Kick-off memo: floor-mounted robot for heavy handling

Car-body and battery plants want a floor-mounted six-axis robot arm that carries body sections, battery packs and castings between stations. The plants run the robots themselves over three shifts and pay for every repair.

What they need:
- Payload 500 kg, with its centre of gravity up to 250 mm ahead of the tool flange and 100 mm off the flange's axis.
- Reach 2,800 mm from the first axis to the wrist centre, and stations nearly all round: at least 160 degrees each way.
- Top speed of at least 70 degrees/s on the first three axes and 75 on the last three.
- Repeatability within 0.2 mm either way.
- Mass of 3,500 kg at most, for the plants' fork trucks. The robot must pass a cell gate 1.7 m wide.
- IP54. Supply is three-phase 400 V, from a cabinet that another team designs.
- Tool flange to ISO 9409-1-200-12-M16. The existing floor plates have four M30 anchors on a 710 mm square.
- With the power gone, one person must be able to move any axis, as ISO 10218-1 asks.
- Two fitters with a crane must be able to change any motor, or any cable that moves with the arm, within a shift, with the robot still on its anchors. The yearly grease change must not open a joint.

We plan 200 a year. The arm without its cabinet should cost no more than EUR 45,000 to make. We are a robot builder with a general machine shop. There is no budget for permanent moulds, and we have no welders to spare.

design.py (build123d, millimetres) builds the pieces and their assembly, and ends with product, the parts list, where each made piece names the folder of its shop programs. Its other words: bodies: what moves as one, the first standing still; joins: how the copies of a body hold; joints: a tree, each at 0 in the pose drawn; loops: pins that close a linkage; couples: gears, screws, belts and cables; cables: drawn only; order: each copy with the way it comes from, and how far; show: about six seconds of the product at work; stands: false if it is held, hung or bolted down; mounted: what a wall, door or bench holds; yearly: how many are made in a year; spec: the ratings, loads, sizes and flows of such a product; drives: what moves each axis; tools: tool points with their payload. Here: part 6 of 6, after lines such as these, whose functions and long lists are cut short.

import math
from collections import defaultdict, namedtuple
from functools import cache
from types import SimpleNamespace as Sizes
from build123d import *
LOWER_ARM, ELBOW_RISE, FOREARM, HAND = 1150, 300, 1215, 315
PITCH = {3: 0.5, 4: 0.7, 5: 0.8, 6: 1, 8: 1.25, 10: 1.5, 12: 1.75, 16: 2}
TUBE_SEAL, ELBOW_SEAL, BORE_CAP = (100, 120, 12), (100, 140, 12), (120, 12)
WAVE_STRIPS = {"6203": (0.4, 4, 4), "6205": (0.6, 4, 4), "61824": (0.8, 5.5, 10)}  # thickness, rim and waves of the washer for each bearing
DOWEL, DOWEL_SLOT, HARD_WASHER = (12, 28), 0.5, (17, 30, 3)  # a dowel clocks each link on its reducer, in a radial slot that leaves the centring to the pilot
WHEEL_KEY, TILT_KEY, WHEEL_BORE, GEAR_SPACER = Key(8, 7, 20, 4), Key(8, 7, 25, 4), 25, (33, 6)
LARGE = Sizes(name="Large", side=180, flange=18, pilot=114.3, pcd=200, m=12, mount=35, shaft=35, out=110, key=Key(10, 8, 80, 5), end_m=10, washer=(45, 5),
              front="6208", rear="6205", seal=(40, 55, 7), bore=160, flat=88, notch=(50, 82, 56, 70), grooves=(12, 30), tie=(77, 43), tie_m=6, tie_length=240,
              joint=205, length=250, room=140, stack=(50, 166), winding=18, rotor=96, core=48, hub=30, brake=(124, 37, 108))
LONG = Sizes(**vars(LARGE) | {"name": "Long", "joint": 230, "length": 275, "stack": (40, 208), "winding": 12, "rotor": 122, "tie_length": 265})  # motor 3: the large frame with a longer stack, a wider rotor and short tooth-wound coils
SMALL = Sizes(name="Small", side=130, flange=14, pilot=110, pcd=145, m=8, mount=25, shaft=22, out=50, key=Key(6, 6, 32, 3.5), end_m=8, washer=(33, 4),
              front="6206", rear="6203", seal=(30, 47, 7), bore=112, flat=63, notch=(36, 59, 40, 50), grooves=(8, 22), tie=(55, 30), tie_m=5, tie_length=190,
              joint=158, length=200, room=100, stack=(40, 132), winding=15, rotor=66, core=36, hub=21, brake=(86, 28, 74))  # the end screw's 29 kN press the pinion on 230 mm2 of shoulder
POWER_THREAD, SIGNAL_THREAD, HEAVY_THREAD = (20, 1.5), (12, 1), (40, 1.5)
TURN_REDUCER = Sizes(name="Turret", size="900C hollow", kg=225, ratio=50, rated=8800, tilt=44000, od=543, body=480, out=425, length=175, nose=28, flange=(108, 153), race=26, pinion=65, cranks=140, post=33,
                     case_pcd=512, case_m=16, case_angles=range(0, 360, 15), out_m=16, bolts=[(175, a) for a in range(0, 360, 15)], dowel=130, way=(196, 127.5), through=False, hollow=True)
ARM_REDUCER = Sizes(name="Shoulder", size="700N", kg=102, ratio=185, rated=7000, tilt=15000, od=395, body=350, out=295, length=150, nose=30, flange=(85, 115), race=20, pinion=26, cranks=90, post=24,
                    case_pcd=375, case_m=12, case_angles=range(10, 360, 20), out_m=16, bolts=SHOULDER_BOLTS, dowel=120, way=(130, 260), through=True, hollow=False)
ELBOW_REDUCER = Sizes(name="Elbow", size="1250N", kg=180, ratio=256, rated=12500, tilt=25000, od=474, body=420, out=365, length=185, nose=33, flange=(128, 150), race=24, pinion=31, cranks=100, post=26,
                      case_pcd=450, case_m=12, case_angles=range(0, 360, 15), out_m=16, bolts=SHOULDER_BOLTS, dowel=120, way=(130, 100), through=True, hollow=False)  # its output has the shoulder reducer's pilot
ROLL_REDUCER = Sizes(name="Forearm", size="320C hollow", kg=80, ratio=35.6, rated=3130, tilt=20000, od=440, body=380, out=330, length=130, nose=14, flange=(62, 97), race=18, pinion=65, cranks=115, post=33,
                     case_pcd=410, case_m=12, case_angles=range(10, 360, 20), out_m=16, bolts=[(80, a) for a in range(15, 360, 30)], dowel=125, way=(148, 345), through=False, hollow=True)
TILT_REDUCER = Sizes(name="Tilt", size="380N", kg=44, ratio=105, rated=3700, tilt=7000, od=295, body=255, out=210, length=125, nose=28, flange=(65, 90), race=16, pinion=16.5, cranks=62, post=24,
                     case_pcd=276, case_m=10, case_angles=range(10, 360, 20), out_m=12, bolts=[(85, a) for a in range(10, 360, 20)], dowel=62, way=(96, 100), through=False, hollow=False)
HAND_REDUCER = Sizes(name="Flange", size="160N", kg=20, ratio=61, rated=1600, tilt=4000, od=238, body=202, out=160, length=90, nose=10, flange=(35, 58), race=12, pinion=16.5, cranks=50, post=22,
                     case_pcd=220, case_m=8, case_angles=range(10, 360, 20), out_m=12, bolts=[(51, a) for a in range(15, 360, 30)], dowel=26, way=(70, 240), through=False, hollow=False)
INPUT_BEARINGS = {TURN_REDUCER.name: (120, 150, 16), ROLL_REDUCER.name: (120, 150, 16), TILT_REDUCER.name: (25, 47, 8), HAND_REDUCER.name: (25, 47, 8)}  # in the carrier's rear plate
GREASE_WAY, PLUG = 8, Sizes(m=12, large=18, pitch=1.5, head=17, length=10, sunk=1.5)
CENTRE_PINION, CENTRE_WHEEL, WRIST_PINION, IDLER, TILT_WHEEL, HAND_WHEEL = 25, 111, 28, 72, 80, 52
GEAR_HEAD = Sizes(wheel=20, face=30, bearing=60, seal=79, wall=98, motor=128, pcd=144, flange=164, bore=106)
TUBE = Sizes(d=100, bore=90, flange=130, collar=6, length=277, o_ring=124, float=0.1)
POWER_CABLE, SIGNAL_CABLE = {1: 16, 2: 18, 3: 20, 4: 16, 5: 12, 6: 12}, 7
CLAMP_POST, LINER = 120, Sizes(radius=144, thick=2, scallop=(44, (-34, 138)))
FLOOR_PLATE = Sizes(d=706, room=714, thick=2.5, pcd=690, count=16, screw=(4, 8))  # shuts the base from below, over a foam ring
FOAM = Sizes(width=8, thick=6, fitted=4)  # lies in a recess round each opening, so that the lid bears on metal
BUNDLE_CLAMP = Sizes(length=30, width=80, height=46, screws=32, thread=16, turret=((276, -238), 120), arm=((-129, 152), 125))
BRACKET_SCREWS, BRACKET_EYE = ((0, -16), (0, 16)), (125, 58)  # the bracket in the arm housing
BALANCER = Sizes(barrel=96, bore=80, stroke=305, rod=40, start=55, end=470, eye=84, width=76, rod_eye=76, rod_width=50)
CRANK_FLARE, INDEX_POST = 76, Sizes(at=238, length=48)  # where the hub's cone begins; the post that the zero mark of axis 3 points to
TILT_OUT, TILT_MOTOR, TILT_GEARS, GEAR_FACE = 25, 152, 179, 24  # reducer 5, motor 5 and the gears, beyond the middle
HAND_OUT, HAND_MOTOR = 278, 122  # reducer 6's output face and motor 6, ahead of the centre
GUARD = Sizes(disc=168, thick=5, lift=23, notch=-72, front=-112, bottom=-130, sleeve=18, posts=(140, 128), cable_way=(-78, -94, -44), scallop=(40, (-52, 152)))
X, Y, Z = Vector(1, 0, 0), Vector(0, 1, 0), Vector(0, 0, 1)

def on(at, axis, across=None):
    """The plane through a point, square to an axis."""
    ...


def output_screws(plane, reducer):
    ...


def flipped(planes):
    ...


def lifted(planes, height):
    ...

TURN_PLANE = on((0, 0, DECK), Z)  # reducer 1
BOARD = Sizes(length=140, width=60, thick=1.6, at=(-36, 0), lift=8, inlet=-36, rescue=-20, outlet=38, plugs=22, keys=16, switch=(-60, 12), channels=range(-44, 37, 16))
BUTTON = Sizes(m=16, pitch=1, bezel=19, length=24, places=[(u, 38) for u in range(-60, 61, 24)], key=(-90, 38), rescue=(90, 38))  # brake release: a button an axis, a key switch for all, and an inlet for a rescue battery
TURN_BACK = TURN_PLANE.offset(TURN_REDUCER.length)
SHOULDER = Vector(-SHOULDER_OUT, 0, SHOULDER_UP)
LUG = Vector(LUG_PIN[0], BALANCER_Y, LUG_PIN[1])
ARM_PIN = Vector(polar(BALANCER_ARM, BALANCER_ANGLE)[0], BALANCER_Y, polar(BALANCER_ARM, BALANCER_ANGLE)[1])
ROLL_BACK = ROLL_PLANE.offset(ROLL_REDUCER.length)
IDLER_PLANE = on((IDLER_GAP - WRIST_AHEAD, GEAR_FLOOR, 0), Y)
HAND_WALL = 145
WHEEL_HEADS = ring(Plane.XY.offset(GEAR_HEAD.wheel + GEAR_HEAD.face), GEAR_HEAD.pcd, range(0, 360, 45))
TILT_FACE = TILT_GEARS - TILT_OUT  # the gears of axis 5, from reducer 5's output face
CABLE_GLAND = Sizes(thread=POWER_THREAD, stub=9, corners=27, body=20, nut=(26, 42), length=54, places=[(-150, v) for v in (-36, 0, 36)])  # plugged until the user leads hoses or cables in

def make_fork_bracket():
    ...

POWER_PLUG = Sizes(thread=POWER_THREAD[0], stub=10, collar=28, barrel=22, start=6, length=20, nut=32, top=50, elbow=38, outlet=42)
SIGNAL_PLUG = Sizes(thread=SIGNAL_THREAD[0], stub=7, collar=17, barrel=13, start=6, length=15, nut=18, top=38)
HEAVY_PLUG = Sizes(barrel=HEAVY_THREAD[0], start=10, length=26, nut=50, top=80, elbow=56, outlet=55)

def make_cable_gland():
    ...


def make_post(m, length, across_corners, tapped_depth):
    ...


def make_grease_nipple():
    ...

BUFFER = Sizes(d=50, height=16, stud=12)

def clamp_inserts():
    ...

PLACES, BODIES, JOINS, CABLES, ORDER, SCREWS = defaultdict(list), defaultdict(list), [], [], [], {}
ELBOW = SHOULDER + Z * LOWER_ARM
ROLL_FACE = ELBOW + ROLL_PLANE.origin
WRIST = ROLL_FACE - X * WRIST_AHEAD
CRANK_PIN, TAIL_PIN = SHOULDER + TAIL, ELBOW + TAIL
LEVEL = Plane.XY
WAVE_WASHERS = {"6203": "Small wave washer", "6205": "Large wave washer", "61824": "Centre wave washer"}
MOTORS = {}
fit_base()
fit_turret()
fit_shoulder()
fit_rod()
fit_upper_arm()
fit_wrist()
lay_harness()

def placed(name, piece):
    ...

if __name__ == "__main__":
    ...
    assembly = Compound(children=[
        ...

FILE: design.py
        *placed("Cable gland", make_cable_gland()),  # Cable gland
        *placed("Index post", make_post(6, INDEX_POST.length, 11.5, 10)),  # Index post
        *placed("Fork bracket", make_fork_bracket()),  # Fork bracket
        *placed("Grease nipple", make_grease_nipple()),  # Grease nipple
    ])


# ================================================================ Product
ORANGE, DARK, BLACK, GREY, STEEL = "#ffa43c paint", "#55555a paint", "#454548 paint", "#85858a paint", "steel"
PAINT = {"orange": ORANGE, "dark": DARK, "grey": GREY}
IRON, ALLOY, GEAR_STEEL, PLATE, ALUMINIUM = "ductile iron", "alloy steel 42CrMo4", "case-hardening steel 16MnCr5", "mild steel S235", "aluminium 6061-T6"
HARD_PLATE = "wear steel 450 HB"  # the end washers span the gears' bores under the screws' whole preload
REDUCERS = (TURN_REDUCER, ARM_REDUCER, ELBOW_REDUCER, ROLL_REDUCER, TILT_REDUCER, HAND_REDUCER)
BEARING_NAMES = {"6203": ("BEARING 6203", 65), "6205": ("BEARING 6205", 130), "6206": ("deep groove ball bearing 6206-2RS, 30 x 62 x 16", 200),
                 "6208": ("deep groove ball bearing 6208-2RS, 40 x 80 x 18", 370), "61824": ("deep groove ball bearing 61824, 120 x 150 x 16", 650),
                 "C4024": ("sealed toroidal roller bearing C 4024-2CS5V, 120 x 180 x 60, 640 kN static", 5500), "32018": ("tapered roller bearing 32018 X, 90 x 140 x 32", 1750),
                 "5012": ("sealed double-row roller bearing NNF 5012, 60 x 95 x 46", 1200), "5016": ("sealed double-row roller bearing NNF 5016, 80 x 125 x 60", 2700)}


def made(name, material, finish, folder=None):
    return {name: {"folder": folder or name.lower().replace(" ", "_"), "material": material, "finish": finish}}


def bought(name, what, finish=STEEL, grams=None, material="steel", **more):
    return {name: {"bought": what, "finish": finish, "material": material, **({"grams": round(grams)} if grams else {}), **more}}


def thread(plane, d, depth, pitch=None, male=False):
    return {"male": male, "d": d, "pitch": pitch or PITCH[d], "from": [round(v, 3) for v in plane.origin], "to": [round(v, 3) for v in plane.offset(-depth).origin]}


def reducer_name(r):
    return f"two-stage cycloidal reducer {r.size}, {r.ratio}:1, {r.rated} N m, for a tilt of {r.tilt} N m, with main bearings{', input bearing' * (r.name in INPUT_BEARINGS)} and output seal"


def reducer_pieces(r):
    carrier = [] if r.through else [thread(plane, r.out_m, 2 * r.out_m - 0.5) for plane in flipped(output_screws(LEVEL, r))]
    shaft = ([thread(plane, 8, 12) for plane in lifted(WHEEL_HEADS, -GEAR_HEAD.face)] if r.hollow else
             [thread(LEVEL.offset(TILT_FACE + GEAR_FACE - 1), 8, 18)] if r is TILT_REDUCER else [])
    shares = {"case": (0.24, []), "carrier": (0.49, carrier), "main bearing": (0.025, []), "disc": (0.07, []), "crankshaft": (0.02, []), "input": (0.015 if r.hollow else 0.011, shaft)}
    shares |= {"input bearing": ((0.65 if r.hollow else 0.06) / r.kg, [])} if r.name in INPUT_BEARINGS else {}
    finish = lambda part: ORANGE if part == "case" and r in (TURN_REDUCER, ELBOW_REDUCER) else STEEL
    return {f"{r.name} reducer {part}": bought("part", reducer_name(r), finish(part), 1000 * r.kg * share, **({"threads": threads} if threads else {}))["part"] for part, (share, threads) in shares.items()}


def stack_pieces(motor, colours, rating, kg):
    """What depends on a motor's length."""
    size, unit = motor.name, f"frameless servo motor 400 V {rating}, with thermistor"
    pieces = made(f"{size} motor shaft", "steel C45", STEEL) | bought(f"{size} stator", unit, "copper", 700 * kg) | bought(f"{size} rotor", unit, "blackened steel", 300 * kg)
    for colour in colours:
        pieces |= made(f"{size} {colour} motor housing", "aluminium 6063-T6", PAINT[colour], f"{size.lower()}_motor_housing")
    return pieces


def motor_pieces(motor, colours, rating, kg, brake):
    size, pieces = motor.name, stack_pieces(motor, colours, rating, kg)
    for colour in colours:
        for end in ("front", "rear"):
            pieces |= made(f"{size} {colour} {end} shield", ALUMINIUM, PAINT[colour], f"{size.lower()}_{end}_shield")
    return (pieces | made(f"{size} end washer", HARD_PLATE, "blackened steel")
            | bought(f"{size} brake", f"spring-applied brake 24 V {brake}", "blackened steel", 140 * kg) | bought(f"{size} brake disc", f"spring-applied brake 24 V {brake}", STEEL, 25 * kg)
            | lip_seal(f"{size} shaft seal", motor.seal) | bought(f"{size} shaft key", "parallel key DIN 6885 A {} x {} x {}".format(*motor.key)))


def lip_seal(name, size):
    return bought(name, "radial shaft seal {} x {} x {}".format(*size), "black rubber", material="rubber NBR")


def pieces():
    out = {}
    for name in ("Base", "Turret", "Shoulder cover", "Far shoulder cover", "Lower arm", "Crank", "Rod", "Arm housing", "Roll ring", "Forearm", "Tilt housing"):
        out |= made(name, IRON, ORANGE)
    for name in ("Centre pinion", "Centre wheel", "Wrist pinion", "Idler", "Tilt wheel", "Hand wheel"):
        out |= made(name, GEAR_STEEL, STEEL)
    for name, finish in (("Elbow shaft", ORANGE), ("Tail pin", ORANGE), ("Crank pin", STEEL), ("Lug pin", "blackened steel"), ("Arm pin", "blackened steel"), ("Tool flange", "#cfd2ea paint")):
        out |= made(name, ALLOY, finish)
    for name, finish in (("Wrist ring", ORANGE), ("Tail sleeve", STEEL), ("Idler pin", STEEL), ("Gear spacer", STEEL), ("Sling bush", "blackened steel"), ("Cable tube", STEEL)):
        out |= made(name, "steel C45", finish)
    for name, finish in (("Floor plate", ORANGE), ("Connector plate", ORANGE), ("Service lid", ORANGE), ("Pin plate", ORANGE), ("Harness bracket", DARK), ("Fork bracket", DARK), ("Guard disc", BLACK), ("Motor hood", BLACK),
                         ("Flange disc", "#cfd2ea paint"), ("Stub plate", "blackened steel"), ("Bearing keeper", "blackened steel"), ("Harness stay", ORANGE), ("Coupling bracket", ORANGE)):
        out |= made(name, PLATE, finish)
    out |= made("Zero mark", "stainless steel 304", "stainless steel") | made("Roll pointer", "stainless steel 304", "stainless steel") | made("Rod cap", ALUMINIUM, ORANGE)
    out |= made("Harness riser", ALUMINIUM, ORANGE) | made("Cable liner", "acetal (POM)", "black plastic")
    out |= made("Lug washer", PLATE, "blackened steel") | made("Elbow shim", "stainless steel 304", "stainless steel") | made("Gear cover", "aluminium 5052-H32", ORANGE)
    out |= made("Connector gasket", "foam", "black rubber") | made("Service gasket", "foam", "black rubber") | made("Gear gasket", "rubber NBR", "black rubber") | made("Brake board", "FR4", "green plastic")
    for colour, paint in PAINT.items():
        out |= made(f"{colour.capitalize()} encoder cap", ALUMINIUM, paint, "encoder_cap")
    out |= motor_pieces(LARGE, ("dark", "orange"), "7.5 kW, 48 N m, 135 N m peak, 1.8 N m/A, to 3200 rpm", 16, "100 N m 24 W")
    out |= motor_pieces(SMALL, ("dark", "grey"), "3 kW, 14.3 N m, 43 N m peak, 1.3 N m/A, to 4500 rpm", 6, "24 N m 19 W")
    out |= stack_pieces(LONG, ("dark",), "15 kW, 73 N m, 125 N m peak, 45 kW for 5 s, 1.3 N m/A, to 4300 rpm", 23)
    for r in REDUCERS:
        out |= reducer_pieces(r)
    for size, (name, grams) in BEARING_NAMES.items():
        out |= bought(f"Bearing {size} inner ring", name, grams=0.3 * grams) | bought(f"Bearing {size} outer ring", name, grams=0.7 * grams)
    for size, name in WAVE_WASHERS.items():
        out |= bought(name, "wave spring washer for bearing {}, strip {} x {}, {} waves".format(size, *WAVE_STRIPS[size]), "blackened steel", material="spring steel", flexible=True)
    for name, (m, length, painted) in SCREWS.items():
        if length > 160:
            out |= bought(name, f"socket head through bolt M{m} x {length}, 8.8", "blackened steel", threads=[thread(LEVEL, m, length, male=True)])
        else:
            out[name] = {"bought": f"ISO4762 M{m}x{length}", "finish": ORANGE if painted else "blackened steel"}
    out |= {name: {"bought": name.replace("O-ring", "ORING"), "material": "rubber NBR", "finish": "black rubber"} for name in PLACES if name.startswith("O-ring")}
    encoder = "multi-turn absolute encoder, 23 bit, 5 V"
    balancer = f"gas-over-oil balancer cylinder with bushed eyes, bore {BALANCER.bore}, stroke {BALANCER.stroke}, and accumulator for 4.5 L of nitrogen at 140 bar; pulls 53 to 77 kN"
    power, signal = "keyed circular power connector, 8 poles, 630 V 30 A, 45 A for 5 s", "keyed circular signal connector M12, 8 poles"
    heavy = thread(LEVEL.offset(HEAVY_PLUG.length), HEAVY_THREAD[0], HEAVY_PLUG.length - HEAVY_PLUG.start, HEAVY_THREAD[1])
    plug = {"threads": [thread(LEVEL, PLUG.m, PLUG.length, PLUG.pitch, True)]}
    return (out | lip_seal("Tube seal", TUBE_SEAL) | lip_seal("Elbow seal", ELBOW_SEAL) | bought("Wheel key", "parallel key DIN 6885 A {} x {} x {}".format(*WHEEL_KEY))
            | bought("Encoder", encoder, "black plastic", 70) | bought("Encoder disc", encoder, STEEL, 20)
            | bought("Balancer barrel", balancer, DARK, 12000) | bought("Balancer accumulator", balancer, DARK, 13000) | bought("Balancer rod", balancer, "chrome", 6500)
            | bought("Tilt key", "parallel key DIN 6885 A {} x {} x {}".format(*TILT_KEY)) | bought("Circlip", "circlip DIN 472 52 x 2", "blackened steel", material="spring steel", flexible=True)
            | bought("Bore cap", "rubber-coated bore cap {} x {}".format(*BORE_CAP), "black rubber", material="rubber NBR")
            | bought("Floor gasket", f"self-adhesive closed-cell foam strip {FOAM.width} x {FOAM.thick}, its ends butted and glued", "black rubber", material="foam")
            | bought("Ring terminal", "crimp ring terminal M6 for 6 mm2, with toothed washer", "tin", material="copper")
            | bought("Entry plate", "split cable entry plate with sealing inserts, 12 cables, with gasket, IP65", "black plastic", material="PA6")
            | bought("Tube bush", f"split edge bush for a bore of {TUBE.bore}", "black rubber", material="rubber EPDM")
            | bought("Port bush", f"split cable bush for cables of {POWER_CABLE[2]} and {SIGNAL_CABLE}", "black rubber", material="rubber EPDM")
            | bought("Far port bush", f"split cable bush for cables of {POWER_CABLE[3]} and {SIGNAL_CABLE}", "black rubber", material="rubber EPDM")
            | bought("Power socket", power, "nickel", 60, threads=[thread(LEVEL, POWER_THREAD[0], POWER_PLUG.stub, POWER_THREAD[1], True)])
            | bought("Angled power plug", power, DARK, 150) | bought("Straight power plug", power, DARK, 120)
            | bought("Heavy socket", "flange socket M40, keyed, 8 poles, 630 V 75 A, 110 A for 5 s, with gasket", "nickel", 160, threads=[heavy | {"male": True}])
            | bought("Heavy plug", "angled plug M40, keyed, 8 poles, 630 V 75 A, 110 A for 5 s", DARK, 380, threads=[heavy])
            | bought("Signal socket", signal, "nickel", 15, threads=[thread(LEVEL, SIGNAL_THREAD[0], SIGNAL_PLUG.stub, SIGNAL_THREAD[1], True)]) | bought("Signal plug", signal, DARK, 30)
            | bought("Bulkhead socket", "heavy-duty bulkhead socket, size 24 B, modular, 250 V 10 A, with gasket and strain relief", DARK, 420, "aluminium")
            | bought("Power bulkhead socket", "heavy-duty bulkhead socket, size 48 B, modular, 690 V, 100 A for motors 1 to 4 and 40 A for the others, with gasket and strain relief", DARK, 900, "aluminium")
            | bought("Encoder battery", "lithium primary battery pack 3.6 V 7.8 Ah in its holder, with fuse", "black plastic", 90, "ABS")
            | bought("Brake button", "momentary push button 16 mm with LED ring, 24 V 3 A, IP65, with lead and keyed plug", "stainless steel", 18, threads=[thread(LEVEL, BUTTON.m, 12, BUTTON.pitch, True)])
            | bought("Brake key", "key switch 16 mm, left - off - right with spring return, 24 V 8 A, IP65, with lead and keyed plug", "stainless steel", 30, threads=[thread(LEVEL, BUTTON.m, 12, BUTTON.pitch, True)])
            | bought("Rescue socket", "power inlet M12, L-coded, 24 V 12 A, IP67 when open, with lead and keyed plug", "nickel", 20, threads=[thread(LEVEL, SIGNAL_THREAD[0], SIGNAL_PLUG.stub, SIGNAL_THREAD[1], True)])
            | bought("Board post", "hexagon spacer M3 x 8, male and female", "brass", 2, "brass", threads=[thread(LEVEL, 3, 6, male=True), thread(LEVEL.offset(BOARD.lift), 3, 6)])
            | bought("Grease plug", "screw plug DIN 908 M12 x 1.5 with captive seal", "zinc steel", **plug) | bought("Painted grease plug", "screw plug DIN 908 M12 x 1.5 with captive seal", ORANGE, **plug)
            | bought("Outlet plug", "taper screw plug DIN 906 M12 x 1.5, with sealant", ORANGE, **plug)
            | bought("Large outlet plug", "taper screw plug DIN 906 M18 x 1.5, with sealant", ORANGE, threads=[thread(LEVEL, PLUG.large, PLUG.length, PLUG.pitch, True)])
            | bought("Buffer", "rubber buffer 50 x 16 with M8 stud", "#5a5a5e rubber", 70, "rubber NR", threads=[thread(LEVEL, 8, BUFFER.stud, male=True)])
            | bought("Guard sleeve", f"steel spacer sleeve 8.4 x {GUARD.sleeve} x {GUARD.lift}", "blackened steel") | {"Button screw": {"bought": "ISO7380 M{}x{}".format(*FLOOR_PLATE.screw)}}
            | bought("Grommet", f"split cable grommet for a hole of {BRACKET_EYE[1]}, gripping 6 cables", "black rubber", material="rubber EPDM")
            | bought("Harness clamp", "split block clamp for 4 cables, on a foot with an M8 insert", "black plastic", material="PA6", threads=[thread(on((0, 0, 0), -Z), 8, 18)])
            | bought("Bundle clamp", "split block clamp for 6 cables, with rounded mouths and two M6 inserts", "#55555a plastic", material="PA6", threads=[thread(plane, 6, BUNDLE_CLAMP.thread) for plane in clamp_inserts()])
            | bought("Cable clamp", "split block clamp for 2 cables, with rounded mouths", "black plastic", material="PA6")
            | bought("Clamp post", f"hexagon spacer M6 x {CLAMP_POST}, male and female", "zinc steel", threads=[thread(LEVEL, 6, 12, male=True), thread(LEVEL.offset(CLAMP_POST), 6, 14)])
            | bought("Cable gland", "long cable gland M20 x 1.5, IP68, with blanking plug", DARK, 25, "PA6", threads=[thread(LEVEL, CABLE_GLAND.thread[0], CABLE_GLAND.stub, CABLE_GLAND.thread[1], True)])
            | bought("Index post", f"hexagon spacer M6 x {INDEX_POST.length}, male and female", "blackened steel", threads=[thread(LEVEL, 6, 12, male=True)])
            | bought("Grease nipple", "grease nipple DIN 71412 A M6", "zinc steel", threads=[thread(LEVEL, 6, 5, male=True)])
            | {"Dowel": {"bought": "ISO2338 {}x{}".format(*DOWEL)}} | bought("Hard washer", "washer ISO 7089 16, hardened to 300 HV", "blackened steel"))


def hinge(name, parent, child, at, axis, **more):
    return {"name": name, "type": "hinge", "on": parent, "moves": child, "at": [round(v, 3) for v in at], "axis": list(axis), **more}


def geared(follower, driver, teeth, driver_teeth, between):
    return {"follows": follower, "drive": driver, "ratio": -driver_teeth / teeth, "between": between}


def reduced(follower, axis, r, between, sign=1):
    return {"follows": follower, "drive": f"axis {axis}", "ratio": sign * r.ratio, "between": between, "unit": True}


# Torque at each joint: the lesser of what the reducer is rated for and what its motor gives through it, at 85 %.
# A reducer's rating is the mean torque for its life; in starts and stops it bears 2.5 times as much.
DRIVES = {1: (8800, 22000, 80), 2: (7000, 17500, 100), 3: (12500, 27000, 100), 4: (3100, 7800, 114), 5: (3600, 9000, 87), 6: (1370, 4000, 158)}

product = {
    "name": "Six-axis parallelogram robot, 500 kg payload",
    "yearly": 200,
    "pieces": pieces(),
    "bodies": dict(BODIES),
    "joins": JOINS,
    "joints": [
        hinge("axis 1", "base", "turret", TURN_PLANE.origin, Z, range=[-180, 180]),
        hinge("axis 2", "turret", "lower arm", SHOULDER, -Y, range=[-60, 105]),
        # Axis 3 counts from the floor. The controller also keeps axis 3 less axis 2 between -72 and 36, so the ends of either range need the other axis to follow
        hinge("axis 3", "turret", "crank", SHOULDER, -Y, range=[-30, 140], after={"axis 2": 75}),
        hinge("elbow", "lower arm", "upper arm", ELBOW, -Y),
        hinge("rod eye", "crank", "rod", CRANK_PIN, -Y),
        hinge("axis 4", "upper arm", "forearm", ROLL_FACE, -X, range=[-200, 200]),
        hinge("axis 5", "forearm", "wrist", WRIST, -Y, range=[-115, 115]),
        hinge("axis 6", "wrist", "flange", WRIST - X * HAND_OUT, -X, range=[-360, 360]),
        hinge("balancer eye", "turret", "balancer barrel", LUG, -Y),
        # A gas spring: it pulls the rod in with 53 kN, and with 77 kN when the lower arm has drawn it out by 281
        {"name": "balancer stroke", "type": "slide", "on": "balancer barrel", "moves": "balancer rod", "at": list(LUG), "axis": list((SHOULDER + ARM_PIN - LUG).normalized()), "range": [-4, BALANCER.stroke - 4]},
        hinge("centre gear 1", "turret", "centre gear 1", TURN_BACK.origin, Z),
        hinge("centre gear 4", "upper arm", "centre gear 4", ELBOW + ROLL_BACK.origin, -X),
        hinge("tilt gear", "forearm", "tilt gear", WRIST + Y * TILT_GEARS, -Y),
        hinge("idler", "forearm", "idler", ROLL_FACE + IDLER_PLANE.origin, -Y),
        hinge("flange gear", "wrist", "flange gear", WRIST - X * HAND_WALL, -X),
        *(hinge(f"rotor {axis}", body, f"rotor {axis}", MOTORS[axis].at, way)
          for axis, body, way in ((1, "turret", Z), (2, "turret", -Y), (3, "turret", -Y), (4, "upper arm", -X), (5, "forearm", -Y), (6, "wrist", -X))),
    ],
    "loops": [{"between": ["rod", "upper arm"], "at": list(TAIL_PIN), "axis": list(Y)},
              {"between": ["balancer rod", "lower arm"], "at": list(SHOULDER + ARM_PIN), "axis": list(Y)}],
    "couples": [
        reduced("centre gear 1", 1, TURN_REDUCER, ["Turret reducer input-1", "Turret reducer crankshaft-1"], -1),
        geared("rotor 1", "centre gear 1", CENTRE_PINION, CENTRE_WHEEL, [MOTORS[1].gear, "Centre wheel-1"]),
        reduced("rotor 2", 2, ARM_REDUCER, [MOTORS[2].gear, "Shoulder reducer carrier-1"]),
        reduced("rotor 3", 3, ELBOW_REDUCER, [MOTORS[3].gear, "Elbow reducer carrier-1"]),
        reduced("centre gear 4", 4, ROLL_REDUCER, ["Forearm reducer input-1", "Forearm reducer crankshaft-1"]),
        geared("rotor 4", "centre gear 4", CENTRE_PINION, CENTRE_WHEEL, [MOTORS[4].gear, "Centre wheel-2"]),
        reduced("tilt gear", 5, TILT_REDUCER, ["Tilt reducer input-1", "Tilt reducer crankshaft-1"]),
        geared("idler", "tilt gear", IDLER, TILT_WHEEL, ["Idler-1", "Tilt wheel-1"]),
        geared("rotor 5", "idler", WRIST_PINION, IDLER, [MOTORS[5].gear, "Idler-1"]),
        reduced("flange gear", 6, HAND_REDUCER, ["Flange reducer input-1", "Flange reducer crankshaft-1"]),
        geared("rotor 6", "flange gear", WRIST_PINION, HAND_WHEEL, [MOTORS[6].gear, "Hand wheel-1"]),
    ],
    "drives": [{"joint": f"axis {axis}", "by": MOTORS[axis].by, "rated": rated, "peak": peak, "speed": speed, "brake": True} for axis, (rated, peak, speed) in DRIVES.items()],
    "tools": [{"on": "Tool flange-1", "at": list(WRIST - X * HAND), "payload_kg": 500}],
    "cables": CABLES,  # each motor cable has its cores for phases, earth, brake and thermistor in one sheath
    "order": ORDER,  # the harness is drawn in before the lids, the split bushes and clamps and motors 4 to 6 go on
    "show": [
        {"move": {"axis 1": -30, "axis 2": 48, "axis 3": 28, "axis 5": 62}, "seconds": 1.2},
        {"move": {"axis 2": 5, "axis 3": -10, "axis 5": 100, "axis 6": 90}, "seconds": 1.1},
        {"move": {"axis 1": 100, "axis 2": -20, "axis 3": -15, "axis 4": 90, "axis 5": 45, "axis 6": 180}, "seconds": 1.7},
        {"move": {"axis 1": 120, "axis 2": 35, "axis 3": 10, "axis 4": 180, "axis 5": -40, "axis 6": 20}, "seconds": 1.1},
        {"move": {f"axis {axis}": 0 for axis in DRIVES}, "seconds": 1.7},
    ],
    "stands": False,
    "mounted": ["Base-1"],  # by four M30 anchors, behind a fence whose gate stops it: links and crank have no guards
    "spec": {"grams": 3000000, "volts": 400, "ip": 54, "mates": [["Tool flange-1", "PCD 200"]], "loads": [{"on": "Tool flange-1", "newtons": 4900, "way": [0, 0, -1]}]},
}
